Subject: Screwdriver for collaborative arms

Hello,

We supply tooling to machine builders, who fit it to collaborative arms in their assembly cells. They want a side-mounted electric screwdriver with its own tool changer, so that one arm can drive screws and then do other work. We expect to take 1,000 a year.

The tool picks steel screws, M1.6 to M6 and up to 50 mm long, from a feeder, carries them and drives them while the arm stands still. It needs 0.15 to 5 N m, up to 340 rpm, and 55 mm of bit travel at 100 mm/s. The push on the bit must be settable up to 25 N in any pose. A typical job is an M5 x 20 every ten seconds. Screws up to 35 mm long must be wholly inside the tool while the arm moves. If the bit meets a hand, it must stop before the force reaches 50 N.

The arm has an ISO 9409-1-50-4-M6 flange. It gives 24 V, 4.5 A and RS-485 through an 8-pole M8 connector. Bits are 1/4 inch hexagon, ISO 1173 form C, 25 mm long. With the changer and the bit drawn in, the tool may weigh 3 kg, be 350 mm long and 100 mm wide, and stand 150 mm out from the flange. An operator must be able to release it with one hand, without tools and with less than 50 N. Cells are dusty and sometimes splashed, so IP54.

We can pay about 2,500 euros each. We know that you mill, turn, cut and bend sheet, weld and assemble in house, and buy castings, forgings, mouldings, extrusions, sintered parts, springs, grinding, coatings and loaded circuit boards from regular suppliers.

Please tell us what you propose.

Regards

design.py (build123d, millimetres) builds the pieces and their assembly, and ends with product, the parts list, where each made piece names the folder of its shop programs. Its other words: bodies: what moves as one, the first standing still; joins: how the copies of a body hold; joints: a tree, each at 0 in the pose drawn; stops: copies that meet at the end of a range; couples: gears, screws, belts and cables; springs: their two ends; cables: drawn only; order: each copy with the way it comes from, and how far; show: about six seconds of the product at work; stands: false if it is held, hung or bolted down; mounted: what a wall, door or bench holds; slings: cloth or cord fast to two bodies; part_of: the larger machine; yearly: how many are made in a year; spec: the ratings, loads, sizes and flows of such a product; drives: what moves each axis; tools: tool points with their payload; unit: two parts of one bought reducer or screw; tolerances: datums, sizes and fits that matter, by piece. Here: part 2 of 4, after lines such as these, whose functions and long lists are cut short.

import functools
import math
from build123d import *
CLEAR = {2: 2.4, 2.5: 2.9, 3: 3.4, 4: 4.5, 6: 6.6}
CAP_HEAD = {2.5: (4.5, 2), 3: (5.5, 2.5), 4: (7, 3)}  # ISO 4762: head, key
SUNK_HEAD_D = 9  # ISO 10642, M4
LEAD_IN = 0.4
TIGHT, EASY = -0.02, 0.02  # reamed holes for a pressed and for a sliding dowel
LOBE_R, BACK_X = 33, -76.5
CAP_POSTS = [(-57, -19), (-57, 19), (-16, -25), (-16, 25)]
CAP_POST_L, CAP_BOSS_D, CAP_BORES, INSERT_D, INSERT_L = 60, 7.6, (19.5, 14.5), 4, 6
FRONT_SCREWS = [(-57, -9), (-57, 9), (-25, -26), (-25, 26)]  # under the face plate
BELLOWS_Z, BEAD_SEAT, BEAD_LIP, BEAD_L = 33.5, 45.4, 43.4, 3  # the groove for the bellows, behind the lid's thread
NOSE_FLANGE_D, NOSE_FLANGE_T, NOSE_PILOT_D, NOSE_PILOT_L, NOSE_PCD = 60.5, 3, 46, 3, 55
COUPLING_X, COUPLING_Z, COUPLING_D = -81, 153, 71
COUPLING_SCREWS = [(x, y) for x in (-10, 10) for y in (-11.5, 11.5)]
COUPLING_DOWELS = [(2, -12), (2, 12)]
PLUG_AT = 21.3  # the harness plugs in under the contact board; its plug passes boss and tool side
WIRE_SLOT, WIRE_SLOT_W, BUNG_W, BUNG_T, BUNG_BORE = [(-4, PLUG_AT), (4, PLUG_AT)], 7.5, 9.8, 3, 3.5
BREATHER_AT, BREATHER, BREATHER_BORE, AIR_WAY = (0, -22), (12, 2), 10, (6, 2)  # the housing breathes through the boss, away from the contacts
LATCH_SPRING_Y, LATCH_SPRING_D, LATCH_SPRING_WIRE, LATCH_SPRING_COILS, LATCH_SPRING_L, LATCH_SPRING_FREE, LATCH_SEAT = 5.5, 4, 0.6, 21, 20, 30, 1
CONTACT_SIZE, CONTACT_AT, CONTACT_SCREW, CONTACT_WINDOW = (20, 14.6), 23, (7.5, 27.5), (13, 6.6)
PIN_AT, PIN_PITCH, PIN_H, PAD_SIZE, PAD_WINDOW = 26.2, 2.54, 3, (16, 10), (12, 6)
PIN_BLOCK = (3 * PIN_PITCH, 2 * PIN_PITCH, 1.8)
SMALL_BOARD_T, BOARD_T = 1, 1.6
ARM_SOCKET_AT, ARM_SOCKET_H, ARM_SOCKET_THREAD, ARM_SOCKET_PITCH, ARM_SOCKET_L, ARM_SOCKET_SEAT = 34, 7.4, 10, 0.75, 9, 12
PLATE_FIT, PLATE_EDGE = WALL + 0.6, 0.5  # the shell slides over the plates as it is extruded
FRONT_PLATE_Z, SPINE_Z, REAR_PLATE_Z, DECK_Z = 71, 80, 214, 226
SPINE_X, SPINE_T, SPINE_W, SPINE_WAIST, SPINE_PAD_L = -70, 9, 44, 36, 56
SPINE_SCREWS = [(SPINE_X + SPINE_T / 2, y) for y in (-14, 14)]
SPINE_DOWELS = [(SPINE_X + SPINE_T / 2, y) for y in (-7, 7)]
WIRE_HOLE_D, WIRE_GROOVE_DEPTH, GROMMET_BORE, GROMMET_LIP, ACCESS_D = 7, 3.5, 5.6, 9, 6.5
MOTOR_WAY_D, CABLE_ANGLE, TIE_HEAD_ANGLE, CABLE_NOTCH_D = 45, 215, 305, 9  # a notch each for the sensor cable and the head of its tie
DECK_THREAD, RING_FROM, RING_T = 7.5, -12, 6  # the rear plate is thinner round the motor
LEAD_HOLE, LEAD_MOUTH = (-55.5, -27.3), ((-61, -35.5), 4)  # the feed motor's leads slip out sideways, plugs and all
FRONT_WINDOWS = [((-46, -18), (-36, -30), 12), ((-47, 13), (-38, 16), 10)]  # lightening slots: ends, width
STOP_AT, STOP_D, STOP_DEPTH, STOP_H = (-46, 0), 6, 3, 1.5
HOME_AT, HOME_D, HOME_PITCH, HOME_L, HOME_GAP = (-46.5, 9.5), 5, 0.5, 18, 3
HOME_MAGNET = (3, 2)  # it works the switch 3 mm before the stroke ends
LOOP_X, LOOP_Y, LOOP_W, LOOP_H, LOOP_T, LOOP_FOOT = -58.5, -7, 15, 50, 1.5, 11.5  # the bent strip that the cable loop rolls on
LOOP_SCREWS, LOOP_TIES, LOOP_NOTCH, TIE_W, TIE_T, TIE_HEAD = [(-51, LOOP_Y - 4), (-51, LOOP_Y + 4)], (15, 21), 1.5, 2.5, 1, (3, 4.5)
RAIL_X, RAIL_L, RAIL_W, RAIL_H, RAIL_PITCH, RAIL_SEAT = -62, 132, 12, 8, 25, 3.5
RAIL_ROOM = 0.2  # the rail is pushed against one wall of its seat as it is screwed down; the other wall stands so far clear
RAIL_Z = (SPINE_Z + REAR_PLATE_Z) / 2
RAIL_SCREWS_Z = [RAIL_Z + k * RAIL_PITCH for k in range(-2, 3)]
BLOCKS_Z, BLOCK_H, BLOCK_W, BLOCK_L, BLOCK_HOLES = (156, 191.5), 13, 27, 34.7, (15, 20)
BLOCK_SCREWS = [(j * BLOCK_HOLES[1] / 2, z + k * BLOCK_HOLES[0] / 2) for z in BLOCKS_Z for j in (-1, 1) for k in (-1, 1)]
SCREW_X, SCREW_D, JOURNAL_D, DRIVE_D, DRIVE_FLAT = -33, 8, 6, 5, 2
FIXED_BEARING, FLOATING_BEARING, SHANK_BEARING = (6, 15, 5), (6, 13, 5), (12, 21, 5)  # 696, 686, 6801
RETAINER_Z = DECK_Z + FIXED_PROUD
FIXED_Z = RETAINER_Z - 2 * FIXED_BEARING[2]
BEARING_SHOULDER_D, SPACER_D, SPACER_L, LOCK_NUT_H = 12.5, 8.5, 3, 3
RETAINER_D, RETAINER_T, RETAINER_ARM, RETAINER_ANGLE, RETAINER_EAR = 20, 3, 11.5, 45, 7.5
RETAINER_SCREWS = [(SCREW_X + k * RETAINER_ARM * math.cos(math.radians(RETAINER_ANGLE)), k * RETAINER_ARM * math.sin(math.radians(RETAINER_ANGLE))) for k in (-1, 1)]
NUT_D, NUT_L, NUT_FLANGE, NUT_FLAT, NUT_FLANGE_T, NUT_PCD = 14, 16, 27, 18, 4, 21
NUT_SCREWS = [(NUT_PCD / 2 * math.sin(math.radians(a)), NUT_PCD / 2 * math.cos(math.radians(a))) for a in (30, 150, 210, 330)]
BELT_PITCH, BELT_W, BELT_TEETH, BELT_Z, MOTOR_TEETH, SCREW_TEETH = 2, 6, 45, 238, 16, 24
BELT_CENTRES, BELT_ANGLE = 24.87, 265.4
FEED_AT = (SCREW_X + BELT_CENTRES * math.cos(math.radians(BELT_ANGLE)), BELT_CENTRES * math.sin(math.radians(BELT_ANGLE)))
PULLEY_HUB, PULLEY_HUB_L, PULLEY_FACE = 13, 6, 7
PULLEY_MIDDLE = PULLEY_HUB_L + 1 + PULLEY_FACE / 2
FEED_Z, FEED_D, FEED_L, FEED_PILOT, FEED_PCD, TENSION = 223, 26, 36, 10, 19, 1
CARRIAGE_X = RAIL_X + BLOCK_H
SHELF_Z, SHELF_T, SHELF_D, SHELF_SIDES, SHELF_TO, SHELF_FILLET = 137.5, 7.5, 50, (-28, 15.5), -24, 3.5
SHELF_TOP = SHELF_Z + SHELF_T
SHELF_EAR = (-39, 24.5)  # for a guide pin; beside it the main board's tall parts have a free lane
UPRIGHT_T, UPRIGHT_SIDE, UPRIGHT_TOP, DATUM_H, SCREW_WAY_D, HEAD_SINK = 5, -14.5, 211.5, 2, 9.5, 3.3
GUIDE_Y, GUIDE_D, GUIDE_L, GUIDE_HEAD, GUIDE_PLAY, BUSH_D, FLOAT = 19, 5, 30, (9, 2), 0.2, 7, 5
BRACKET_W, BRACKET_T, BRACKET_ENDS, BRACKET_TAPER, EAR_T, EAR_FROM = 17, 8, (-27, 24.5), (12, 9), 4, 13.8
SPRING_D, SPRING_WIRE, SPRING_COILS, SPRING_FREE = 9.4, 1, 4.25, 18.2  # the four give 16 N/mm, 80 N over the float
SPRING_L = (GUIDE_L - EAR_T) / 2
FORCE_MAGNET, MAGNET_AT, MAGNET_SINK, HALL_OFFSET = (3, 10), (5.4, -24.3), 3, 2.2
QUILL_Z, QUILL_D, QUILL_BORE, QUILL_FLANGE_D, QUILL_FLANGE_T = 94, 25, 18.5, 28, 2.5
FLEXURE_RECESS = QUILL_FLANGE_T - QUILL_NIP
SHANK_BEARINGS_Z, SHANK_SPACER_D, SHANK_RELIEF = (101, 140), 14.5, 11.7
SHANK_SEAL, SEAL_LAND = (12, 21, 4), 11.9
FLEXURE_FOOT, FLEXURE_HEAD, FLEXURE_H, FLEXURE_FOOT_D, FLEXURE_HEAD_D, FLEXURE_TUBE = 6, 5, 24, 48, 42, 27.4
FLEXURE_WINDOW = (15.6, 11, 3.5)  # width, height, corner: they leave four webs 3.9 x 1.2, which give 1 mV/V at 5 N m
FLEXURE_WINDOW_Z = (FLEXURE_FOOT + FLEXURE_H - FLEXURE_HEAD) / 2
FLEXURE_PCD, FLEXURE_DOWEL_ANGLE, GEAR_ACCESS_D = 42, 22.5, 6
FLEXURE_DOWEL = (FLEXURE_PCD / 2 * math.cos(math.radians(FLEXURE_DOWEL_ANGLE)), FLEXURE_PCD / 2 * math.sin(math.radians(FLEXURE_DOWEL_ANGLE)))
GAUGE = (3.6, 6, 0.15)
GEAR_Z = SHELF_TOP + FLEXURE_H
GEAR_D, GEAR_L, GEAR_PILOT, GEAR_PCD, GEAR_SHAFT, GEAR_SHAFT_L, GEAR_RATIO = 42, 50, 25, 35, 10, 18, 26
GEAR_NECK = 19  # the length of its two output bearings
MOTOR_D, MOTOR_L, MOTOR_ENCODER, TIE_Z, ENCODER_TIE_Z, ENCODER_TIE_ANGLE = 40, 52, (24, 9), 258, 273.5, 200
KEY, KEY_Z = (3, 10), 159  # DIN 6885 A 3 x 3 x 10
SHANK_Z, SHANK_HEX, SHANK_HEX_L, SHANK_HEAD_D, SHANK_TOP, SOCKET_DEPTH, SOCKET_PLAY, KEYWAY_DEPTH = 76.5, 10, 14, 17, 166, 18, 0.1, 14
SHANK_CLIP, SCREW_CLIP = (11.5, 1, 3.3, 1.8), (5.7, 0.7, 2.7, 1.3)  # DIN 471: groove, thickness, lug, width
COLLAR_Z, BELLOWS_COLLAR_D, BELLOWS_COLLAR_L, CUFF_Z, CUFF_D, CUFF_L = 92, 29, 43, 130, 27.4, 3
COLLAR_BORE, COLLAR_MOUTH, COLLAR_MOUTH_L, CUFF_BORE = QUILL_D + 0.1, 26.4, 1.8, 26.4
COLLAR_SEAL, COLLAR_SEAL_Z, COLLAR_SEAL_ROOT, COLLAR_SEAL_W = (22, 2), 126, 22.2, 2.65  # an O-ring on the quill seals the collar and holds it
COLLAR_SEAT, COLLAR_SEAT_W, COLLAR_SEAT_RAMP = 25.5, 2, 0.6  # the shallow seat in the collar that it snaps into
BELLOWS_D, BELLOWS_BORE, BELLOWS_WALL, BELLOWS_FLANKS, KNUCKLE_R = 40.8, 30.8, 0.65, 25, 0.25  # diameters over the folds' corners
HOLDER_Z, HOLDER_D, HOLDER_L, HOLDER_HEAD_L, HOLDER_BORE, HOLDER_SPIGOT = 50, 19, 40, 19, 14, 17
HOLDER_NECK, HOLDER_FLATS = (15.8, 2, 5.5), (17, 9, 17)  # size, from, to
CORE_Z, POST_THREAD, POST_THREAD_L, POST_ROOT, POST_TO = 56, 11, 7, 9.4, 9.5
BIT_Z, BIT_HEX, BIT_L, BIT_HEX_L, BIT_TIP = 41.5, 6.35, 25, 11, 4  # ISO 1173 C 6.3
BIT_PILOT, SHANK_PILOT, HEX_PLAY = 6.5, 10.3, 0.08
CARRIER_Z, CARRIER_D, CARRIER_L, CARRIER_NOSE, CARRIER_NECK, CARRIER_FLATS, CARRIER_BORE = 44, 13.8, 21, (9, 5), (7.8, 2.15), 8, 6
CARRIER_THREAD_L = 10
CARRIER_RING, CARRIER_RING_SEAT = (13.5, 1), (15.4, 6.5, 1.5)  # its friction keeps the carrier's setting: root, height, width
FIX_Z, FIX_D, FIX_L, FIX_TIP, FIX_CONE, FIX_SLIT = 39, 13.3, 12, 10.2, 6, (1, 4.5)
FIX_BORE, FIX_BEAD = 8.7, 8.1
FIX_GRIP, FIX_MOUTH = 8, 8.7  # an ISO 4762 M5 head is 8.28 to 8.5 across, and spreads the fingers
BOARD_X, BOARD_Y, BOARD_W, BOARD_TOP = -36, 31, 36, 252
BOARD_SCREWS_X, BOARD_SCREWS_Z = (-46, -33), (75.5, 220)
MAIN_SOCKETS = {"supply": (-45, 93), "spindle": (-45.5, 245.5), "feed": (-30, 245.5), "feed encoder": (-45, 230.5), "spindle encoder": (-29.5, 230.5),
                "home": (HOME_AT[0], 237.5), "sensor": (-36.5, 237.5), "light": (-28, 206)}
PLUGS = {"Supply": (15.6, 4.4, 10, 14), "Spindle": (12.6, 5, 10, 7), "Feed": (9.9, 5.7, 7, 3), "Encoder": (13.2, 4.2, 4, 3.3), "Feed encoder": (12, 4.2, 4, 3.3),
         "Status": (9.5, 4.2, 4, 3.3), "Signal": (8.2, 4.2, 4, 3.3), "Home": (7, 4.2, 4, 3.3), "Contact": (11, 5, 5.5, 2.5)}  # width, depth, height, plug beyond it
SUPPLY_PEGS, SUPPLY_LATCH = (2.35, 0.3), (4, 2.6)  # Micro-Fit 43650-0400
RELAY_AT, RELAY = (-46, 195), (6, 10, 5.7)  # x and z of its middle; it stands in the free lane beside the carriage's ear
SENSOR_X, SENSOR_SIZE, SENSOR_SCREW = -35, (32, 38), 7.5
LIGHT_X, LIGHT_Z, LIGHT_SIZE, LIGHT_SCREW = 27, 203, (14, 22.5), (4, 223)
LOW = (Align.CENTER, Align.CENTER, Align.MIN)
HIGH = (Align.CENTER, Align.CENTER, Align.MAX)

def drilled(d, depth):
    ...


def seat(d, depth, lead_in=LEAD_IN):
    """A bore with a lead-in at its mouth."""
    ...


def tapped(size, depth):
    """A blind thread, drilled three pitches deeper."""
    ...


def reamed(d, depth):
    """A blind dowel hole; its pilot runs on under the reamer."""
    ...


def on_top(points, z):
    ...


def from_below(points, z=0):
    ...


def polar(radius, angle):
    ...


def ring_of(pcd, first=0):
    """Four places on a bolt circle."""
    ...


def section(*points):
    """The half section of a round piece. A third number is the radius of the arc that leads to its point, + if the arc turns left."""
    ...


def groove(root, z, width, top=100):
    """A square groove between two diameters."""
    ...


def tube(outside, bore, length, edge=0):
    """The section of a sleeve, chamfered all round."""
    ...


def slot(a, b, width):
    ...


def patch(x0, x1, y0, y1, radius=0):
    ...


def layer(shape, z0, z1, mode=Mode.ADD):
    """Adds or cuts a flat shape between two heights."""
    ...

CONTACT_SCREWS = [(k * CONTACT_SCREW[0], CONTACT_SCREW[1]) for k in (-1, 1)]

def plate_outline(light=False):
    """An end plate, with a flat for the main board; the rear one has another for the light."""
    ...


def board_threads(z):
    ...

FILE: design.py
def make_front_plate():
    thick = SPINE_Z - FRONT_PLATE_Z
    with BuildPart() as plate:
        layer(plate_outline(), 0, thick)
        chamfer(plate.edges().group_by(Axis.Z)[0], PLATE_EDGE)
        for a, b, width in FRONT_WINDOWS:
            layer(slot(a, b, width), 0, thick, Mode.SUBTRACT)
        with from_below([(0, 0)]):
            seat(NOSE_PILOT_D, thick)
        with Locations((SCREW_X, 0, thick)):
            seat(FLOATING_BEARING[1], thick)
        for points, d in (ring_of(NOSE_PCD, 45), 2.5), (FRONT_SCREWS, 4), (SPINE_SCREWS, CLEAR[4]), (CAP_POSTS, ACCESS_D):
            with on_top(points, thick):
                drilled(d, thick)
        with on_top(SPINE_DOWELS, thick):
            seat(3 + EASY, thick, 0.3)
        with on_top([STOP_AT], thick):
            seat(STOP_D, STOP_DEPTH, 0.3)
        board_threads(BOARD_SCREWS_Z[0] - FRONT_PLATE_Z)
    return plate.part


def motor_way():
    with BuildSketch() as way:
        Circle(MOTOR_WAY_D / 2)
        with Locations(*[polar(MOTOR_WAY_D / 2, angle) for angle in (CABLE_ANGLE, TIE_HEAD_ANGLE)]):
            Circle(CABLE_NOTCH_D / 2)
    return way.sketch


def feed_pocket():
    return slot((FEED_AT[0], FEED_AT[1] + TENSION), (FEED_AT[0], -2 * LOBE_R), FEED_D + 0.6)


def feed_slots():
    """The feed motor slides in these to tension the belt."""
    x, y = FEED_AT
    return [slot((x + dx, y + TENSION), (x + dx, y - TENSION), w) for dx, w in ((0, FEED_PILOT + 0.2), (-FEED_PCD / 2, CLEAR[3]), (FEED_PCD / 2, CLEAR[3]))]


def make_rear_plate():
    thick = DECK_Z - REAR_PLATE_Z
    with BuildPart() as plate:
        layer(plate_outline(light=True), 0, thick)
        chamfer(plate.edges().group_by(Axis.Z)[0], PLATE_EDGE)
        for shape in motor_way(), slot(LEAD_HOLE, *LEAD_MOUTH), *feed_slots():
            layer(shape, 0, thick, Mode.SUBTRACT)
        layer(patch(RING_FROM, 2 * LOBE_R, -2 * LOBE_R, 2 * LOBE_R), 0, thick - RING_T, Mode.SUBTRACT)
        layer(feed_pocket(), 0, FEED_Z - REAR_PLATE_Z, Mode.SUBTRACT)
        with Locations((SCREW_X, 0, thick)):
            seat(FIXED_BEARING[1], DECK_Z - FIXED_Z)
        for points, d in (([(SCREW_X, 0)], BEARING_SHOULDER_D), (SPINE_SCREWS, CLEAR[4]), (CAP_POSTS, CLEAR[3]), ([LEAD_HOLE], WIRE_HOLE_D),
                          ([HOME_AT], HOME_D)):
            with on_top(points, thick):
                drilled(d, thick)
        with on_top(RETAINER_SCREWS + LOOP_SCREWS, thick):
            tapped(3, DECK_THREAD)
        with from_below(SPINE_DOWELS):
            seat(3 + EASY, thick, 0.3)
        with from_below([STOP_AT]):
            seat(STOP_D, STOP_DEPTH, 0.3)
        board_threads(BOARD_SCREWS_Z[1] - REAR_PLATE_Z)
        with Locations(*[Location((LIGHT_X, k * LIGHT_SCREW[0], LIGHT_SCREW[1] - REAR_PLATE_Z), (0, 90, 0)) for k in (-1, 1)]):
            drilled(2, 8)
    return plate.part


def spine_outline():
    """x across the spine, y along it from the middle of the coupling."""
    with BuildSketch() as shape:
        add(patch(-SPINE_WAIST / 2, SPINE_WAIST / 2, SPINE_Z - COUPLING_Z, REAR_PLATE_Z - COUPLING_Z))
        Rectangle(SPINE_W, SPINE_PAD_L)
        fillet(shape.vertices().filter_by(lambda v: abs(v.X) < SPINE_W / 2 - 1 and abs(v.Y) < SPINE_PAD_L), 3.5)
    return shape.sketch


def wire_groove():
    """The supply leads lie in it, and leave round the spine's edge."""
    return slot((WIRE_SLOT[1][0], -PLUG_AT), (SPINE_W, -PLUG_AT), WIRE_HOLE_D)


def rail_seat():
    """Its datum wall lies on the same side as the carriage's datum edge."""
    return patch(-RAIL_W / 2 - RAIL_ROOM, RAIL_W / 2, SPINE_Z - COUPLING_Z - 5, REAR_PLATE_Z - COUPLING_Z + 5)


def make_spine():
    ends = ((SPINE_Z - COUPLING_Z, 90), (REAR_PLATE_Z - COUPLING_Z, -90))
    with BuildPart() as spine:
        layer(spine_outline(), 0, SPINE_T)
        layer(rail_seat(), RAIL_X - SPINE_X, SPINE_T, Mode.SUBTRACT)
        for points, d in ([(0, z - COUPLING_Z) for z in RAIL_SCREWS_Z], 3), (COUPLING_SCREWS, 4):
            with on_top(points, SPINE_T):
                drilled(d, SPINE_T)
        layer(wire_groove(), 0, WIRE_GROOVE_DEPTH, Mode.SUBTRACT)
        with from_below(COUPLING_DOWELS):
            reamed(4 + EASY, 5.5)
        with Locations(*[Location((y, end, SPINE_T / 2), (turn, 0, 0)) for _, y in SPINE_SCREWS for end, turn in ends]):
            tapped(4, 10)
        with Locations(*[Location((y, end, SPINE_T / 2), (turn, 0, 0)) for _, y in SPINE_DOWELS for end, turn in ends]):
            reamed(3 + TIGHT, 5)
    return spine.part


def retainer_outline():
    with BuildSketch() as shape:
        Circle(RETAINER_D / 2)
        SlotCenterToCenter(2 * RETAINER_ARM, RETAINER_EAR)
        fillet(shape.vertices().filter_by(lambda v: abs(math.hypot(v.X, v.Y) - RETAINER_D / 2) < 0.01), 1.5)
        Circle(BEARING_SHOULDER_D / 2, mode=Mode.SUBTRACT)
        with Locations((-RETAINER_ARM, 0), (RETAINER_ARM, 0)):
            Circle(CLEAR[3] / 2, mode=Mode.SUBTRACT)
    return shape.sketch


def make_bearing_retainer():
    """It bears on the outer ring and stays clear of the deck; its two screws are drawn evenly to 0.25 N m."""
    with BuildPart() as retainer:
        layer(retainer_outline(), 0, RETAINER_T)
    return retainer.part


def make_bearing_spacer():
    with BuildPart() as spacer:
        revolve(tube(SPACER_D, JOURNAL_D + 0.1, SPACER_L, 0.2))
    return spacer.part


def loop_strip(start, end, holes=(), notches=()):
    """A length of the cable guide's strip, x along it, with its screw holes and the notches for its ties."""
    with BuildSketch() as strip:
        add(patch(start, end, LOOP_Y - LOOP_W / 2, LOOP_Y + LOOP_W / 2))
        for x in notches:
            with Locations((x, LOOP_Y - LOOP_W / 2), (x, LOOP_Y + LOOP_W / 2)):
                Rectangle(TIE_W + 0.5, 2 * LOOP_NOTCH, mode=Mode.SUBTRACT)
        for at in holes:
            with Locations(at):
                Circle(CLEAR[3] / 2, mode=Mode.SUBTRACT)
    return strip.sketch


def make_cable_guide():
    """The cables are tied to it side by side, and their loop rolls up and down its face."""
    t, bend = LOOP_T, LOOP_X + LOOP_T
    with BuildPart() as guide:
        layer(loop_strip(bend, LOOP_X + LOOP_FOOT, LOOP_SCREWS), 0, t)
        extrude(loop_strip(2 * t, LOOP_H, notches=LOOP_TIES).moved(Location((LOOP_X, 0, 0), (0, -90, 0))), amount=t)
        revolve(patch(bend, bend + t, LOOP_Y - LOOP_W / 2, LOOP_Y + LOOP_W / 2).moved(Location((bend, 0, -bend), (0, -90, 0))), Axis((bend, 0, 2 * t), (0, 1, 0)), 90)
    return guide.part


# ---------------------------------------------------------------- Carriage and spindle
def shelf_outline():
    with BuildSketch() as shape:
        Circle(SHELF_D / 2)
        add(patch(CARRIAGE_X, SHELF_TO, *SHELF_SIDES))
        add(patch(SHELF_EAR[0], SHELF_TO, 0, SHELF_EAR[1], SHELF_FILLET))
        fillet(shape.vertices().filter_by(lambda v: abs(v.X - SHELF_TO) < 0.01 and abs(math.hypot(v.X, v.Y) - SHELF_D / 2) < 0.01), SHELF_FILLET)
        fillet(shape.vertices().sort_by_distance((SHELF_EAR[0], SHELF_SIDES[1], 0))[0], SHELF_FILLET)
    return shape.sketch


def upright_outline():
    with BuildSketch() as shape:
        add(patch(*SHELF_SIDES, 0, SHELF_T))
        add(patch(UPRIGHT_SIDE, SHELF_SIDES[1], 0, UPRIGHT_TOP - SHELF_Z))
        fillet(shape.vertices().sort_by_distance((UPRIGHT_SIDE, SHELF_T, 0))[0], SHELF_FILLET)
    return shape.sketch


def datum_edge():
    """The shoulder that lies against the reference side of both rail blocks, and sets the spindle in line with the rail."""
    return patch(CARRIAGE_X - DATUM_H, CARRIAGE_X, BLOCK_W / 2, SHELF_SIDES[1])


def make_carriage():
    """An angle: the upright runs on the two blocks, the shelf carries the quill, the torque flexure and the guide pins."""
    top = UPRIGHT_TOP - SHELF_Z
    with BuildPart() as carriage:
        layer(shelf_outline(), 0, SHELF_T)
        with BuildSketch(Plane.YZ.offset(CARRIAGE_X)):
            add(upright_outline())
        extrude(amount=UPRIGHT_T)
        layer(datum_edge(), 0, top)
        with Locations((0, 0, SHELF_T)):
            seat(QUILL_D, SHELF_T)
        for points, d in ([(SCREW_X, 0)], SCREW_WAY_D), ([(SCREW_X, -GUIDE_Y), (SCREW_X, GUIDE_Y)], 4), ([FLEXURE_DOWEL], 3 + TIGHT):
            with on_top(points, SHELF_T):
                drilled(d, SHELF_T)
        with from_below(ring_of(FLEXURE_PCD)):
            drilled(CLEAR[3], SHELF_T)
            drilled(6, HEAD_SINK)
        with Locations(*[Location((CARRIAGE_X, y, z - SHELF_Z), (0, -90, 0)) for y, z in BLOCK_SCREWS]):
            drilled(CLEAR[3], UPRIGHT_T)
        with Locations(*[Location((SENSOR_X + k * SENSOR_SCREW, SHELF_SIDES[0], SHELF_T / 2), (90, 0, 0)) for k in (-1, 1)]):
            tapped(2.5, 6)
        with on_top([HOME_AT], top):
            drilled(HOME_MAGNET[0] + 0.1, HOME_MAGNET[1])
    return carriage.part


def bracket_outline():
    (low, high), (start, tip) = BRACKET_ENDS, BRACKET_TAPER
    half = [(BRACKET_W / 2, low), (BRACKET_W / 2, start), (tip / 2, high)]
    with BuildSketch() as shape:
        Polygon(*half, *[(-x, y) for x, y in half[::-1]], align=None)
        fillet(shape.vertices(), 2.5)
    return shape.sketch


def make_nut_bracket():
    """A body for the ball nut, and two thinner ears between the springs."""
    step = (BRACKET_T - EAR_T) / 2
    with BuildPart() as bracket:
        layer(bracket_outline(), 0, BRACKET_T)
        for y in (-1, 1):
            for z in (0, step + EAR_T):
                layer(patch(-BRACKET_W, BRACKET_W, *sorted((y * EAR_FROM, y * 2 * GUIDE_Y))), z, z + step, Mode.SUBTRACT)
        with Locations((0, 0, BRACKET_T)):
            seat(NUT_D + 0.02, BRACKET_T, 0.3)
        with on_top([(0, -GUIDE_Y), (0, GUIDE_Y)], step + EAR_T):
            seat(BUSH_D, EAR_T, 0.3)
        with on_top(NUT_SCREWS, BRACKET_T):
            drilled(3, BRACKET_T)
        with on_top([MAGNET_AT], step + EAR_T):
            drilled(FORCE_MAGNET[0] + 0.1, MAGNET_SINK)
    return bracket.part


def make_guide_bush():
    """Its ends stop the bracket against the shelf and the pin's head; its play lets the nut follow the screw."""
    with BuildPart() as bush:
        revolve(tube(BUSH_D + 0.03, GUIDE_D + GUIDE_PLAY, GUIDE_L - 2 * FLOAT, 0.3))
    return bush.part


def make_quill():
    shelf, (low, high) = SHELF_TOP - QUILL_Z, (z - QUILL_Z for z in SHANK_BEARINGS_Z)
    top, d, (_, race, width), c = shelf + QUILL_FLANGE_T, QUILL_D - 0.02, SHANK_BEARING, LEAD_IN
    with BuildPart() as quill:
        revolve(section((race, c), (race + 2 * c, 0), (d - 2 * c, 0), (d, c), (d, shelf), (QUILL_FLANGE_D - 0.02, shelf), (QUILL_FLANGE_D - 0.02, top - c),
                        (QUILL_FLANGE_D - 0.02 - 2 * c, top), (race + 2 * c, top), (race, top - c), (race, high), (QUILL_BORE, high),
                        (QUILL_BORE, low + width), (race, low + width)))
        groove(COLLAR_SEAL_ROOT, COLLAR_SEAL_Z - QUILL_Z - COLLAR_SEAL_W / 2, COLLAR_SEAL_W)
    return quill.part


def flexure_blank():
    head, c = FLEXURE_H - FLEXURE_HEAD, LEAD_IN
    with BuildPart() as flexure:
        revolve(section((QUILL_FLANGE_D, c), (QUILL_FLANGE_D + 2 * c, 0), (FLEXURE_FOOT_D - 2 * c, 0), (FLEXURE_FOOT_D, c), (FLEXURE_FOOT_D, FLEXURE_FOOT),
                        (FLEXURE_HEAD_D, FLEXURE_FOOT), (FLEXURE_HEAD_D, FLEXURE_H - c), (FLEXURE_HEAD_D - 2 * c, FLEXURE_H), (GEAR_PILOT + 2 * c, FLEXURE_H), (GEAR_PILOT, FLEXURE_H - c),
                        (GEAR_PILOT, FLEXURE_RECESS), (QUILL_FLANGE_D, FLEXURE_RECESS)))
        groove(FLEXURE_TUBE, FLEXURE_FOOT, head - FLEXURE_FOOT)
    return flexure.part


def flexure_window(plane):
    with BuildSketch(plane) as window:
        with Locations((0, FLEXURE_WINDOW_Z)):
            RectangleRounded(*FLEXURE_WINDOW)
    return window.sketch


def make_flexure():
    """The gearhead's reaction twists the four webs between the windows."""
    with BuildPart() as flexure:
        add(flexure_blank())
        for plane in (Plane.XZ, Plane.YZ):
            extrude(flexure_window(plane), amount=FLEXURE_TUBE, both=True, mode=Mode.SUBTRACT)
        for points, d in (ring_of(FLEXURE_PCD), 3), (ring_of(GEAR_PCD, 45), GEAR_ACCESS_D), ([FLEXURE_DOWEL], 3 + EASY):
            with on_top(points, FLEXURE_FOOT):
                drilled(d, FLEXURE_FOOT)
        with on_top(ring_of(GEAR_PCD, 45), FLEXURE_H):
            drilled(CLEAR[3], FLEXURE_HEAD)
    return flexure.part


def shank_blank(stock=0.0):
    """The shank as turned, with so much left a side on the two journals; the seal's land is ground from the same size."""
    d, _, width = SHANK_BEARING
    mouth, low, high, top = (z - SHANK_Z for z in (QUILL_Z, *SHANK_BEARINGS_Z, SHANK_TOP))
    journal, collar, socket = d + 2 * stock, high + width, GEAR_SHAFT + SOCKET_PLAY
    land = journal if stock else SEAL_LAND
    with BuildPart() as shank:
        revolve(section((0, 0), (SHANK_HEX - 1, 0), (SHANK_RELIEF, 1.4), (SHANK_RELIEF, mouth - 1.5), (land, mouth - 0.5), (land, low - 1.1), (journal, low),
                        (journal, collar), (d + 2.5, collar), (d + 2.5, collar + 1), (SHANK_HEAD_D, collar + 2.5), (SHANK_HEAD_D, top - 0.5), (SHANK_HEAD_D - 1, top),
                        (socket + 1, top), (socket, top - 0.5), (socket, top - SOCKET_DEPTH), (0, top - SOCKET_DEPTH)))
        groove(SHANK_CLIP[0], low - 1.1, 1.1)
        groove(SHANK_RELIEF, low + width + 1, high - low - width - 2)  # relieved between the journals
        groove(d - 0.4, collar - 1.1, 1.1)  # run-out for the grinding wheel
    return shank.part

def make_shank():
    top = SHANK_TOP - SHANK_Z
    with BuildPart() as shank:
        add(shank_blank())
        with BuildSketch():
            Circle(SHANK_HEX)
            RegularPolygon(SHANK_HEX / 2, 6, major_radius=False, mode=Mode.SUBTRACT)
        extrude(amount=SHANK_HEX_L, mode=Mode.SUBTRACT)
        layer(patch(0, GEAR_SHAFT / 2 + 1.5, -KEY[0] / 2 - 0.02, KEY[0] / 2 + 0.02), top - KEYWAY_DEPTH, top, Mode.SUBTRACT)  # the key slides, so no thrust reaches the gear
    return shank.part


def make_shank_spacer():
    """It stands between the inner rings, so that the front one is pressed against a stop."""
    low, high = SHANK_BEARINGS_Z
    with BuildPart() as spacer:
        revolve(tube(SHANK_SPACER_D, SHANK_BEARING[0] + 0.1, high - low - SHANK_BEARING[2], 0.3))
    return spacer.part


def collar_seat():
    """The O-ring's seat in the collar's bore, from the mouth's side inward, with a ramp at each end."""
    low = COLLAR_SEAL_Z - COLLAR_Z - COLLAR_SEAT_W / 2
    high = low + COLLAR_SEAT_W
    return (COLLAR_BORE, high + COLLAR_SEAT_RAMP), (COLLAR_SEAT, high), (COLLAR_SEAT, low), (COLLAR_BORE, low - COLLAR_SEAT_RAMP)


def make_bellows_collar():
    """The bellows' cuff is put in its groove on the bench. The collar is then pushed onto the quill from the nose until the O-ring snaps into its seat."""
    floor, length, eye = QUILL_Z - COLLAR_Z, BELLOWS_COLLAR_L, SHANK_BEARING[0] + 0.6
    with BuildPart() as collar:
        revolve(section((eye, 0), (BELLOWS_COLLAR_D - 2, 0), (BELLOWS_COLLAR_D, 1), (BELLOWS_COLLAR_D, length), (COLLAR_MOUTH, length), (COLLAR_BORE, length - COLLAR_MOUTH_L),
                        *collar_seat(), (COLLAR_BORE, floor), (eye, floor)))
        groove(CUFF_D, CUFF_Z - COLLAR_Z, CUFF_L)
    return collar.part


def make_bellows():
    """Its bead springs into the groove of the nose, where the lid does not touch it; its cuff sits in the collar's groove."""
    cuff, start, bead = CUFF_Z - BELLOWS_Z, BEAD_L + 1, BEAD_SEAT + 0.6
    flank, depth = (cuff - start - 1) / BELLOWS_FLANKS, (BELLOWS_D - BELLOWS_BORE) / 2 - 1
    wall = 2 * BELLOWS_WALL * math.hypot(flank, depth) / flank  # over the diameter
    outside = [(BELLOWS_BORE + wall if k % 2 else BELLOWS_D, start + k * flank) for k in range(BELLOWS_FLANKS + 1)]
    inside = [(d - wall, z) for d, z in outside]
    with BuildSketch(Plane.XZ) as half:
        Polygon(*[(d / 2, z) for d, z in ((BELLOWS_D - wall, 0), (bead - 1.2, 0), (bead, 0.6), (bead, BEAD_L - 0.6), (bead - 1.2, BEAD_L), (BELLOWS_D, BEAD_L), *outside,
                                          (BELLOWS_BORE + wall, cuff + CUFF_L), (CUFF_BORE, cuff + CUFF_L), (CUFF_BORE, cuff), (BELLOWS_BORE, cuff), *inside[::-1])], align=None)
        for corners, radius in (outside[2::2] + inside[1:-1:2], KNUCKLE_R + BELLOWS_WALL), (outside[1:-1:2] + inside[2::2], KNUCKLE_R):
            fillet([half.vertices().sort_by_distance((d / 2, z, 0))[0] for d, z in corners], radius)
    with BuildPart() as bellows:
        revolve(half.sketch)
    return bellows.part


# ---------------------------------------------------------------- Bit set
def holder_blank():
    neck, start, end = HOLDER_NECK
    spigot = HOLDER_SPIGOT + 0.04
    with BuildPart() as head:
        revolve(section((HOLDER_BORE, 0.5), (HOLDER_BORE + 1, 0), (HOLDER_D - 2, 0), (HOLDER_D, 1, 1), (HOLDER_D, HOLDER_HEAD_L), (spigot, HOLDER_HEAD_L),
                        (spigot, HOLDER_L - 0.6), (spigot - 0.6, HOLDER_L), (HOLDER_BORE + 0.6, HOLDER_L), (HOLDER_BORE, HOLDER_L - 0.3)))
        groove(neck, start, end - start)
        groove(HOLDER_BORE - 1, *CARRIER_RING_SEAT[1:], CARRIER_RING_SEAT[0])
    return head.part


def make_holder_head():
    flats, start, end = HOLDER_FLATS
    with BuildPart() as head:
        add(holder_blank())
        for y in (-1, 1):
            layer(patch(-HOLDER_D, HOLDER_D, *sorted((y * flats / 2, y * HOLDER_D))), start, end, Mode.SUBTRACT)
    return head.part


def make_holder_sleeve():
    with BuildPart() as sleeve:
        revolve(tube(HOLDER_D, HOLDER_SPIGOT, HOLDER_L - HOLDER_HEAD_L, 0.25))
    return sleeve.part


def core_blank():
    d, length = HOLDER_BORE + 0.04, HOLDER_Z + HOLDER_L - CORE_Z
    floor = SHANK_Z - CORE_Z - 2
    with BuildPart() as core:
        revolve(section((BIT_PILOT, 0), (POST_THREAD - 1.2, 0), (POST_THREAD, 0.6), (POST_THREAD, POST_TO), (d - 0.6, POST_TO), (d, POST_TO + 0.8), (d, length),
                        (SHANK_PILOT + 1.6, length), (SHANK_PILOT, length - 0.8), (SHANK_PILOT, floor), (BIT_PILOT, floor)))
        groove(POST_ROOT, POST_THREAD_L, POST_TO - POST_THREAD_L)  # thread relief
    return core.part


def make_holder_core():
    with BuildPart() as core:
        add(core_blank())
        for size, start, end in (BIT_HEX, 0, BIT_Z + BIT_L - CORE_Z), (SHANK_HEX, SHANK_Z - CORE_Z - 0.5, HOLDER_L):
            with BuildSketch(Plane.XY.offset(start)):
                RegularPolygon((size + HEX_PLAY) / 2, 6, major_radius=False)
            extrude(amount=end - start, mode=Mode.SUBTRACT)
    return core.part


def carrier_blank():
    (nose, nose_l), (neck, neck_l) = CARRIER_NOSE, CARRIER_NECK
    thread, core = CARRIER_L - CARRIER_THREAD_L, POST_THREAD - 1
    with BuildPart() as carrier:
        revolve(section((CARRIER_BORE, 0), (nose - 0.6, 0), (nose, 0.3), (nose, nose_l + neck_l), (CARRIER_D - 0.8, nose_l + neck_l), (CARRIER_D, nose_l + neck_l + 0.4),
                        (CARRIER_D, CARRIER_L), (POST_THREAD, CARRIER_L), (POST_THREAD, thread), (core, thread), (core, thread - 2), (CARRIER_BORE, thread - 2)))
        groove(neck, nose_l, neck_l)
    return carrier.part


def make_screw_carrier():
    with BuildPart() as carrier:
        add(carrier_blank())
        for y in (-1, 1):  # for the size 8 wrench
            layer(patch(-CARRIER_D, CARRIER_D, *sorted((y * CARRIER_FLATS / 2, y * CARRIER_D))), 0, CARRIER_NOSE[1], Mode.SUBTRACT)
    return carrier.part


def fix_body():
    with BuildPart() as body:
        revolve(section((0, 0), (FIX_TIP, 0), (FIX_D - 0.15, FIX_CONE), (FIX_D, FIX_L), (0, FIX_L)))
        for plane in (Plane.XZ, Plane.YZ):
            with BuildSketch(plane):
                Trapezoid(*FIX_SLIT, 89, align=(Align.CENTER, Align.MIN))
            extrude(amount=FIX_D, both=True, mode=Mode.SUBTRACT)
    return body.part


def fix_bores():
    """For the screw's head, and for the carrier's nose with a bead that snaps into its neck."""
    step, draft = CARRIER_Z - FIX_Z, 0.1
    neck = step + CARRIER_NOSE[1]
    return (section((0, 0), (FIX_MOUTH, 0), (FIX_GRIP + draft, 0.6), (FIX_GRIP, step), (0, step)),
            section((0, step), (FIX_BORE, step), (FIX_BORE + draft, neck), (FIX_BEAD, neck + 0.4), (FIX_BEAD + 0.02, neck + 1), (CARRIER_NOSE[0] + 0.4, FIX_L), (0, FIX_L)))


def make_screw_fix():
    """Its four fingers grip the head of the screw."""
    with BuildPart() as fix:
        add(fix_body())
        for bore in fix_bores():
            revolve(bore, mode=Mode.SUBTRACT)
    return fix.part


# ---------------------------------------------------------------- Boards and springs
def board(width, y0, y1, thick, holes=(), d=0, corner=1.5):
    with BuildPart() as bare:
        layer(patch(-width / 2, width / 2, y0, y1, corner), 0, thick)
        if holes:
            with on_top(holes, thick):
                drilled(d, thick)
    return bare.part


MAIN_HOLES = [(x - BOARD_X, z - FRONT_PLATE_Z) for x in BOARD_SCREWS_X for z in BOARD_SCREWS_Z]
SENSOR_HOLES = [(k * SENSOR_SCREW, SHELF_T / 2) for k in (-1, 1)]
LIGHT_HOLES = [(k * LIGHT_SCREW[0], LIGHT_SCREW[1] - LIGHT_Z) for k in (-1, 1)]
CONTACT_HOLES = [(x, y - CONTACT_AT) for x, y in CONTACT_SCREWS]


def make_main_board():
    x, z = MAIN_SOCKETS["supply"]
    with BuildPart() as main:
        add(board(BOARD_W, 0, BOARD_TOP - FRONT_PLATE_Z, BOARD_T, MAIN_HOLES, 2.7))
        with on_top([(x - BOARD_X + k * SUPPLY_PEGS[0], z - FRONT_PLATE_Z + SUPPLY_PEGS[1]) for k in (-1, 1)], BOARD_T):
            drilled(3, BOARD_T)
    return main.part


def make_sensor_board():
    return board(SENSOR_SIZE[0], 0, SENSOR_SIZE[1], BOARD_T, SENSOR_HOLES, 2.7)


def make_light_board():
    return board(LIGHT_SIZE[0], 0, LIGHT_SIZE[1], SMALL_BOARD_T, LIGHT_HOLES, 2.2)


def make_contact_board():
    return board(CONTACT_SIZE[0], -CONTACT_SIZE[1] / 2, CONTACT_SIZE[1] / 2, SMALL_BOARD_T, CONTACT_HOLES, 2.2)


def make_pad_board():
    return board(PAD_SIZE[0], -PAD_SIZE[1] / 2, PAD_SIZE[1] / 2, SMALL_BOARD_T, corner=2)


def sleeve(outside, bore, length):
    with BuildPart() as part:
        revolve(tube(outside, bore, length))
    return part.part


def make_preload_spring():
    return sleeve(SPRING_D, SPRING_D - 2 * SPRING_WIRE, SPRING_L)


def make_latch_spring():
    return sleeve(LATCH_SPRING_D, LATCH_SPRING_D - 2 * LATCH_SPRING_WIRE, LATCH_SPRING_L)


# ---------------------------------------------------------------- Bought: fasteners and bearings
def key_socket(across, z, depth):
    with BuildSketch(Plane.XY.offset(z)) as shape:
        RegularPolygon(across / 2, 6, major_radius=False)
    extrude(shape.sketch, amount=-depth, mode=Mode.SUBTRACT)


def screw(size, length, head, key, socket):
    """head: the head's section from the axis outward and down to the shank."""
    with BuildPart() as part:
        revolve(section((0, -length), (0.76 * size, -length), (size, 0.12 * size - length), *head[::-1]))
        key_socket(key, head[0][1], socket)
    return part.part


def make_cap_screw(size, length):
    d, key = CAP_HEAD[size]
    return screw(size, length, [(0, size), (0.91 * d, size), (d, 0.9 * size), (d, 0), (size, 0)], key, 0.55 * size)


def make_button_screw(length):
    return screw(3, length, [(0, 1.65), (2.6, 1.65), (4.6, 1.05), (5.7, 0.25), (5.7, 0), (3, 0)], 2, 1.1)


def make_sunk_screw(length):
    return screw(4, length, [(0, 0), (SUNK_HEAD_D - 0.04, 0), (4, -2.48)], 2.5, 1.8)


def make_pan_screw(length):
    with BuildPart() as part:
        revolve(section((0, -length), (1.5, -length), (2, 0.24 - length), (2, 0), (4, 0), (4, 0.7), (2.4, 1.6), (0, 1.6)))
        with Locations(Location((0, 0, 1.6)), Location((0, 0, 1.6), (0, 0, 90))):
            Box(1.9, 0.5, 0.9, align=HIGH, mode=Mode.SUBTRACT)
    return part.part


def make_guide_pin():
    head, top = GUIDE_HEAD[0], GUIDE_L + GUIDE_HEAD[1]
    with BuildPart() as pin:
        revolve(section((0, -7), (3.2, -7), (4, -6.6), (4, -2), (3, -2), (3, 0), (GUIDE_D - 0.01, 0), (GUIDE_D - 0.01, GUIDE_L), (head, GUIDE_L), (head, top - 0.3),
                        (head - 0.6, top), (0, top)))
        key_socket(2.5, top, 1.8)
    return pin.part


def make_pin(d, length):
    """A dowel or a magnet."""
    with BuildPart() as pin:
        Cylinder(d / 2, length, align=LOW)
        chamfer(pin.edges().filter_by(GeomType.CIRCLE), min(d, length) / 10)
    return pin.part


def make_nut(size, across, height):
    with BuildPart() as nut:
        revolve(section((size, 0), (across, 0), (1.16 * across, 0.5), (1.16 * across, height - 0.5), (across, height), (size, height)))
        with BuildSketch():
            RegularPolygon(across / 2, 6, major_radius=False)
        extrude(amount=height, mode=Mode.INTERSECT)
    return nut.part


def make_standoff(size, across, length):
    with BuildPart() as post:
        with BuildSketch():
            RegularPolygon(across / 2, 6, major_radius=False, rotation=30)
        extrude(amount=length)
        revolve(section((0, -6), (size - 0.6, -6), (size, -5.7), (size, 0), (0, 0)))
        with Locations((0, 0, length)):
            drilled(size, 8)
    return post.part


def make_insert():
    with BuildPart() as insert:
        Cylinder(INSERT_D / 2, INSERT_L, align=HIGH)
        drilled(3, INSERT_L)
    return insert.part


def make_inner_ring(bore, outside, width):
    return sleeve(bore + 0.32 * (outside - bore), bore, width)


def make_outer_ring(bore, outside, width):
    with BuildPart() as ring:
        revolve(tube(outside, bore + 0.35 * (outside - bore), width))
        chamfer(ring.edges().filter_by(GeomType.CIRCLE).group_by(SortBy.RADIUS)[-1], 0.3)
    return ring.part


def make_circlip(root, thick, lug, width):
    inner = root / 2
    with BuildPart() as ring:
        with BuildSketch():
            with Locations((0, 0.2 * width)):
                Circle(inner + 0.8 * width)
            add(patch(-1.4 * lug, 1.4 * lug, -inner - lug, -0.6 * inner))
            Circle(inner + lug, mode=Mode.INTERSECT)
            Circle(inner, mode=Mode.SUBTRACT)
            add(patch(-0.13 * root, 0.13 * root, -root - lug, 0), mode=Mode.SUBTRACT)
            with PolarLocations(inner + lug / 2, 2, -90 - 25, 100):
                Circle(lug / 4.5, mode=Mode.SUBTRACT)  # for the pliers
        extrude(amount=thick)
    return ring.part


def make_o_ring(bore, cord):
    with BuildPart() as ring:
        Torus((bore + cord) / 2, cord / 2)
    return ring.part


def make_shank_seal():
    _, d, width = SHANK_SEAL
    lip = SEAL_LAND - 0.2
    with BuildPart() as seal:
        revolve(section((lip + 2.5, 0), (d - 0.6, 0), (d, 0.3), (d, width - 0.5), (d - 0.6, width), (d - 2.4, width), (d - 2.4, 1.2), (lip + 3.5, 1.2),
                        (lip + 1.2, width - 0.6), (lip, width - 1)))
    return seal.part


def make_key():
    with BuildPart() as key:
        with BuildSketch(Plane.YZ):
            SlotOverall(KEY[1], KEY[0], rotation=90)
        extrude(amount=KEY[0])
    return key.part


def make_end_stop():
    with BuildPart() as stop:
        Cylinder(STOP_D / 2, STOP_DEPTH + STOP_H, align=LOW)
        fillet(stop.edges().group_by(Axis.Z)[-1], 1)
    return stop.part


def make_bit():
    neck = BIT_L - BIT_HEX_L
    with BuildPart() as bit:
        for across, start, end in (BIT_TIP - 0.05, 0, neck - 4), (BIT_HEX, neck, BIT_L):
            with BuildSketch(Plane.XY.offset(start)):
                RegularPolygon(across / 2, 6, major_radius=False)
            extrude(amount=end - start)
        revolve(section((0, neck - 5), (1.2 * BIT_TIP, neck - 5), (BIT_HEX - 0.1, neck), (0, neck)))
    return bit.part


# ---------------------------------------------------------------- Bought: guide and drives
def rail_bar(length, play):
    w, n, h = RAIL_W / 2 + play, RAIL_W / 2 - 1 + play, RAIL_H
    side = [(w, -play), (w, 0.45 * h), (n, 0.58 * h), (n, 0.68 * h), (w, 0.8 * h), (w, h + play)]
    with BuildPart() as bar:
        with BuildSketch(Plane.YZ):
            Polygon(*side, *[(-y, z) for y, z in side[::-1]], align=None)
        extrude(amount=length / 2, both=True)
    return bar.part


def make_rail():
    with BuildPart() as rail:
        add(rail_bar(RAIL_L, 0))
        with on_top([(z - RAIL_Z, 0) for z in RAIL_SCREWS_Z], RAIL_H):
            CounterBoreHole(1.75, 3, RAIL_H - RAIL_SEAT)
    return rail.part


BLOCK_THREADS = [(j * BLOCK_HOLES[0] / 2, k * BLOCK_HOLES[1] / 2) for j in (-1, 1) for k in (-1, 1)]


def make_rail_block():
    with BuildPart() as block:
        layer(patch(-10.85, 10.85, -BLOCK_W / 2, BLOCK_W / 2), 3, BLOCK_H)
        layer(patch(-BLOCK_L / 2, BLOCK_L / 2, 0.4 - BLOCK_W / 2, BLOCK_W / 2 - 0.4), 3, BLOCK_H - 0.5)  # end caps
        add(rail_bar(BLOCK_L, 0.05), mode=Mode.SUBTRACT)
        with on_top(BLOCK_THREADS, BLOCK_H):
            drilled(3, 3.5)
    return block.part


def shaft_flat(side, start, end):
    """The flat for a pulley's set screw; side: the angle at which it lies."""
    layer(patch(DRIVE_FLAT, DRIVE_D, -DRIVE_D, DRIVE_D).rotate(Axis.Z, side), start, end, Mode.SUBTRACT)


def make_ball_screw():
    """z = 0 at the shoulder of the floating bearing."""
    fixed, spacer, end = FIXED_Z - SPINE_Z, RETAINER_Z - SPINE_Z, BELT_Z + PULLEY_MIDDLE - SPINE_Z
    thread, clip = spacer + SPACER_L + LOCK_NUT_H + 1, -FLOATING_BEARING[2]
    with BuildPart() as part:
        revolve(section((0, clip - 2.5), (JOURNAL_D - 0.8, clip - 2.5), (JOURNAL_D, clip - 2.1), (JOURNAL_D, 0), (SCREW_D, 0), (SCREW_D, fixed), (JOURNAL_D, fixed),
                        (JOURNAL_D, thread), (DRIVE_D, thread), (DRIVE_D, end - 0.4), (DRIVE_D - 0.8, end), (0, end)))
        groove(SCREW_CLIP[0], clip - 0.8, 0.8)
        shaft_flat(0, end - PULLEY_HUB_L, end)
    return part.part


def make_ball_nut():
    with BuildPart() as nut:
        Cylinder(NUT_FLANGE / 2, NUT_FLANGE_T, align=LOW)
        Box(NUT_FLAT, NUT_FLANGE, NUT_FLANGE_T, align=LOW, mode=Mode.INTERSECT)
        Cylinder(NUT_D / 2, NUT_L - NUT_FLANGE_T, align=HIGH)
        chamfer(nut.edges().group_by(Axis.Z)[0], 0.8)
        Hole(SCREW_D / 2 + 0.05)
        with on_top(NUT_SCREWS, NUT_FLANGE_T):
            drilled(CLEAR[3], NUT_FLANGE_T)
    return nut.part


def pitch_radius(teeth):
    return teeth * BELT_PITCH / (2 * math.pi)


def make_pulley(teeth):
    """It has one flange, at the hub. The two pulleys face opposite ways, and so keep the belt between them."""
    tip = pitch_radius(teeth) - 0.254
    with BuildPart() as pulley:
        Cylinder(PULLEY_HUB / 2, PULLEY_HUB_L, align=LOW)
        with Locations((0, 0, PULLEY_HUB_L)):
            Cylinder(tip + 1.7, 1, align=LOW)
        with BuildSketch(Plane.XY.offset(PULLEY_HUB_L + 1)):
            Circle(tip)
            with PolarLocations(tip, teeth):
                RectangleRounded(1.5, 1.25, 0.5, mode=Mode.SUBTRACT)
        extrude(amount=PULLEY_FACE)
        Hole(DRIVE_D / 2)
        with Locations(Location((PULLEY_HUB, 0, PULLEY_HUB_L / 2), (0, 90, 0))):
            drilled(3, PULLEY_HUB)
    return pulley.part


def make_set_screw():
    with BuildPart() as part:
        revolve(section((0, -4), (2, -4), (3, -3.5), (3, 0), (0, 0)))
        key_socket(1.5, 0, 2)
    return part.part


def belt_point(s, h):
    """The point s along the belt from the top of the screw's pulley, and h outside its pitch line."""
    r1, r2 = pitch_radius(SCREW_TEETH), pitch_radius(MOTOR_TEETH)
    a = math.asin((r1 - r2) / BELT_CENTRES)
    run, wrap = BELT_CENTRES * math.cos(a), r2 * (math.pi - 2 * a)
    if s < run:
        return (r1 + h) * math.sin(a) + s * math.cos(a), (r1 + h) * math.cos(a) - s * math.sin(a)
    if s < run + wrap:
        t = math.pi / 2 - a - (s - run) / r2
        return BELT_CENTRES + (r2 + h) * math.cos(t), (r2 + h) * math.sin(t)
    if (s := s - run - wrap) < run:
        return BELT_CENTRES + (r2 + h) * math.sin(a) - s * math.cos(a), -(r2 + h) * math.cos(a) - s * math.sin(a)
    t = a - math.pi / 2 - (s - run) / r1
    return (r1 + h) * math.cos(t), (r1 + h) * math.sin(t)


def make_belt():
    tooth = [(-0.68, -0.254), (-0.48, -0.72), (-0.22, -0.96), (0.22, -0.96), (0.48, -0.72), (0.68, -0.254)]
    with BuildPart() as belt:
        with BuildSketch():
            Polygon(*[belt_point(k * BELT_PITCH / 2, 0.38) for k in range(2 * BELT_TEETH)][::-1], align=None)
            Polygon(*[belt_point((k + 0.5) * BELT_PITCH + u, h) for k in range(BELT_TEETH) for u, h in tooth][::-1], align=None, mode=Mode.SUBTRACT)
        extrude(amount=BELT_W / 2, both=True)
    return belt.part


def motor_case(d, length, shaft):
    """A can with two end shields, in which the rotor's shaft runs."""
    with BuildPart() as case:
        revolve(section((shaft + 0.06, 0), (d, 0), (d, length - 0.8), (d - 1.6, length), (shaft + 0.06, length), (shaft + 0.06, length - 5), (d - 2, length - 5), (d - 2, 6), (shaft + 0.06, 6)))
    return case.part


def make_stator(d, length):
    """The wound stack, as it lies in its can."""
    with BuildPart() as stator:
        revolve(section((0.55 * d, 7), (d - 4, 7), (d - 4, 10), (d - 2, 10), (d - 2, length - 9), (d - 4, length - 9), (d - 4, length - 6), (0.55 * d, length - 6)))
    return stator.part


def motor_rotor(d, length, shaft, out):
    """The shaft with its magnets, and the encoder's magnet on its far end."""
    with BuildPart() as rotor:
        revolve(section((0, -out), (shaft - 0.8, -out), (shaft, 0.4 - out), (shaft, 9), (0.55 * d - 1, 9), (0.55 * d - 1, length - 8), (shaft, length - 8),
                        (shaft, length + 1), (shaft + 3, length + 1), (shaft + 3, length + 3), (0, length + 3)))
    return rotor.part


def make_encoder(d, height):
    with BuildPart() as encoder:
        revolve(section((12, 0), (d, 0), (d, height - 1), (d - 2, height), (0, height), (0, 4), (12, 4)))
    return encoder.part


def make_feed_motor():
    with BuildPart() as motor:
        add(motor_case(FEED_D, FEED_L, DRIVE_D))
        revolve(section((DRIVE_D + 0.06, -2), (FEED_PILOT, -2), (FEED_PILOT, 0), (DRIVE_D + 0.06, 0)))
        with from_below([(-FEED_PCD / 2, 0), (FEED_PCD / 2, 0)]):
            drilled(3, 5.5)
    return motor.part


def make_feed_rotor():
    out = BELT_Z + PULLEY_FACE / 2 - FEED_Z
    with BuildPart() as rotor:
        add(motor_rotor(FEED_D, FEED_L, DRIVE_D, out))
        shaft_flat(90, -out, FEED_Z + PULLEY_MIDDLE - BELT_Z)
    return rotor.part


def make_spindle_motor():
    return motor_case(MOTOR_D, MOTOR_L, 6)


def make_spindle_rotor():
    with BuildPart() as rotor:
        add(motor_rotor(MOTOR_D, MOTOR_L, 6, 6))
        with Locations((0, 0, -5)):
            Cylinder(5, 12, align=HIGH)  # the sun gear
    return rotor.part


def make_gearhead():
    with BuildPart() as case:
        revolve(section((12.06, -2), (GEAR_PILOT - 1, -2), (GEAR_PILOT - 0.02, -1.5), (GEAR_PILOT - 0.02, 0), (GEAR_D - 1, 0), (GEAR_D, 0.5), (GEAR_D, GEAR_L - 0.5), (GEAR_D - 1, GEAR_L),
                        (12, GEAR_L), (12, GEAR_L - 4), (GEAR_D - 7, GEAR_L - 4), (GEAR_D - 7, GEAR_NECK), (12.06, GEAR_NECK)))
        with from_below(ring_of(GEAR_PCD, 45)):
            drilled(3, 8)
    return case.part


def make_gear_output():
    """The planet carrier and its keyed shaft."""
    with BuildPart() as output:
        revolve(section((0, -GEAR_SHAFT_L), (GEAR_SHAFT - 1, -GEAR_SHAFT_L), (GEAR_SHAFT, 0.5 - GEAR_SHAFT_L), (GEAR_SHAFT, -2), (12, -2), (12, GEAR_NECK + 0.5), (GEAR_D - 8, GEAR_NECK + 0.5),
                        (GEAR_D - 8, GEAR_L - 5), (11, GEAR_L - 5), (11, GEAR_L - 18), (0, GEAR_L - 18)))
        with Locations((GEAR_SHAFT / 2 - 1.8, 0, KEY_Z - GEAR_Z)):
            add(make_key(), mode=Mode.SUBTRACT)
    return output.part


# ---------------------------------------------------------------- Bought: sensors, plugs and clips
def make_strain_gauge():
    width, length, thick = GAUGE
    with BuildPart() as gauge:
        revolve(tube(FLEXURE_TUBE + 2 * thick, FLEXURE_TUBE, length))
        add(Box(FLEXURE_TUBE, width, length, align=(Align.MIN, Align.CENTER, Align.MIN), mode=Mode.PRIVATE), mode=Mode.INTERSECT)
    return gauge.part


def make_home_sensor():
    with BuildPart() as sensor:
        revolve(section((0, 0), (HOME_D - 0.8, 0), (HOME_D, 0.4), (HOME_D, HOME_L - 0.5), (HOME_D - 1, HOME_L), (0, HOME_L)))
    return sensor.part


def make_socket(kind):
    """A board socket, open along z, with a slot for the plug's key."""
    width, depth, height, _ = PLUGS[kind]
    with BuildPart() as socket:
        Box(width, depth, height, align=LOW)
        layer(patch(0.8 - width / 2, width / 2 - 0.8, 0.7 - depth / 2, depth / 2 - 0.7), height / 3, height, Mode.SUBTRACT)
        layer(patch(-1.5, 1.5, 0, depth), height / 3, height, Mode.SUBTRACT)
    return socket.part


def make_plug(kind):
    width, depth, height, beyond = PLUGS[kind]
    with BuildPart() as plug:
        layer(patch(0.85 - width / 2, width / 2 - 0.85, 0.75 - depth / 2, depth / 2 - 0.75), height / 3, height)
        layer(patch(-1.45, 1.45, 0, depth / 2), height / 3, height)
        layer(patch(0.4 - width / 2, width / 2 - 0.4, 0.2 - depth / 2, depth / 2), height, height + beyond)
        if kind == "Supply":
            layer(patch(-SUPPLY_LATCH[0] / 2, SUPPLY_LATCH[0] / 2, depth / 2, depth / 2 + SUPPLY_LATCH[1]), height / 2, height + 0.7 * beyond)
    return plug.part


def make_relay():
    with BuildPart() as relay:
        Box(*RELAY, align=LOW)
        chamfer(relay.edges().group_by(Axis.Z)[-1], 0.3)
    return relay.part


def make_arm_socket():
    """z = 0 under its flange; the plug of the arm's cable screws into the ring round its insert."""
    d, flange = ARM_SOCKET_THREAD, ARM_SOCKET_SEAT - 0.4
    with BuildPart() as socket:
        revolve(section((0, -ARM_SOCKET_L), (d - 1, -ARM_SOCKET_L), (d, 0.5 - ARM_SOCKET_L), (d, 0), (flange, 0), (flange, 0.7), (flange - 0.6, 1), (8, 1), (8, -5.5),
                        (5.2, -5.5), (5.2, 0.5), (0, 0.5)))
        with on_top([(0, 0), *(polar(1.7, 90 + k * 360 / 7) for k in range(7))], 0.5):
            drilled(0.7, 4)
    return socket.part


def make_spring_pins():
    with BuildPart() as pins:
        Box(*PIN_BLOCK, align=LOW)
        with GridLocations(PIN_PITCH, PIN_PITCH, 3, 2):
            Cylinder(0.55, PIN_H, align=LOW)
    return pins.part


def make_breather():
    with BuildPart() as disc:
        Cylinder(BREATHER[0] / 2 + 0.02, BREATHER[1], align=HIGH)
    return disc.part


def make_grommet(length):
    with BuildPart() as grommet:
        revolve(section((GROMMET_BORE, -length), (WIRE_HOLE_D, -length), (WIRE_HOLE_D, 0), (GROMMET_LIP, 0), (GROMMET_LIP, 1), (GROMMET_BORE + 1, 1), (GROMMET_BORE, 0.5)))
    return grommet.part


def tie(bundle, surface, angle=180):
    """A cable tie drawn tight round a bundle. Its head stands on the bundle's surface, so far from the origin at that angle."""
    with BuildPart() as strap:
        with BuildSketch():
            add(bundle)
            offset(amount=TIE_T)
            with PolarLocations(surface + TIE_HEAD[0] / 2, 1, angle):
                Rectangle(*TIE_HEAD)
            add(bundle, mode=Mode.SUBTRACT)
        extrude(amount=TIE_W)
    return strap.part


def beside_can(d, thick, spread):
    """A can with cables that lie on it to both sides of the x axis, as a tie runs round them."""
    r, lean = d / 2, math.degrees(math.acos(1 - thick / (d + thick) * 2))
    with BuildSketch() as bundle:
        with BuildLine():
            corners = [Vector(polar(r + thick / 2, k * spread)) for k in (-1, 1)]
            leave, reach = ([c + Vector(polar(thick / 2, k * (spread + lean * part))) for k, c in zip((-1, 1), corners)] for part in (1, 0))
            can = [polar(r, k * (spread + lean)) for k in (-1, 1)]
            ThreePointArc(reach[0], (r + thick, 0), reach[1])
            for k, c, a, b, touch in zip((-1, 1), corners, reach, leave, can):
                ThreePointArc(a, c + Vector(polar(thick / 2, k * (spread + lean / 2))), b)
                Line(b, touch)
            ThreePointArc(can[0], (-r, 0), can[1])
        make_face()
    return bundle.sketch


def make_cable_tie():
    """It holds the sensor cable against the motor."""
    return tie(beside_can(MOTOR_D, 2, 1), MOTOR_D / 2, TIE_HEAD_ANGLE - CABLE_ANGLE)


def make_encoder_tie():
    """It holds the phase cores and the encoder's cable, so that they do not bend where they leave the motor."""
    return tie(beside_can(MOTOR_ENCODER[0], 2.5, 15), MOTOR_ENCODER[0] / 2)


def make_guide_tie():
    half = LOOP_W / 2 - LOOP_NOTCH
    with BuildSketch() as bundle:
        add(patch(-LOOP_T, 2.5, -half, half))
        fillet(bundle.vertices().group_by(Axis.X)[-1], 1.2)
    return tie(bundle.sketch, LOOP_T)


# ---------------------------------------------------------------- Assembly
def up(x, y, z, turn=0):
    return Location((x, y, z), (0, 0, turn))


def down(x, y, z, turn=0):
    return up(x, y, z, turn) * Rotation(180, 0, 0)


def toward_x(x, y, z):
    return Location((x, y, z)) * Plane.YZ.location


def toward_y(x, y, z):
    return Location((x, y, z), (-90, 0, 0))


def toward_minus_y(x, y, z):
    return Location((x, y, z), (90, 0, 0))


def on_rail(z):
    return Plane(origin=(RAIL_X, 0, z), x_dir=(0, 0, 1), z_dir=(1, 0, 0)).location


def on_board(name):
    x, z = MAIN_SOCKETS[name]
    if name == "supply":  # lies on the board, open to the rear
        return up(x, BOARD_Y - PLUGS["Supply"][1] / 2, z - PLUGS["Supply"][2] / 2, 180)
    return toward_minus_y(x, BOARD_Y, z)


if __name__ == "__main__":
    m25x6, m25x8, m3x8, m3x10, m3x16 = (make_cap_screw(*s) for s in ((2.5, 6), (2.5, 8), (3, 8), (3, 10), (3, 16)))
    m4x16, m4x20, m4x25 = (make_cap_screw(4, length) for length in (16, 20, 25))
    button, sunk, m2x3, m2x4, set_screw = make_button_screw(8), make_sunk_screw(16), make_pan_screw(3), make_pan_screw(4), make_set_screw()
    dowel, coupling_dowel, stop, block = make_pin(3, 10), make_pin(4, 20), make_end_stop(), make_rail_block()
    post, insert, gauge = make_standoff(3, 5.5, CAP_POST_L), make_insert(), make_strain_gauge()

    guide_pin, bush, spring, latch_spring = make_guide_pin(), make_guide_bush(), make_preload_spring(), make_latch_spring()
    fixed_inner, fixed_outer = make_inner_ring(*FIXED_BEARING), make_outer_ring(*FIXED_BEARING)
    shank_inner, shank_outer = make_inner_ring(*SHANK_BEARING), make_outer_ring(*SHANK_BEARING)
    sockets, plugs = {kind: make_socket(kind) for kind in PLUGS}, {kind: make_plug(kind) for kind in PLUGS}
    sides = (-GUIDE_Y, GUIDE_Y)
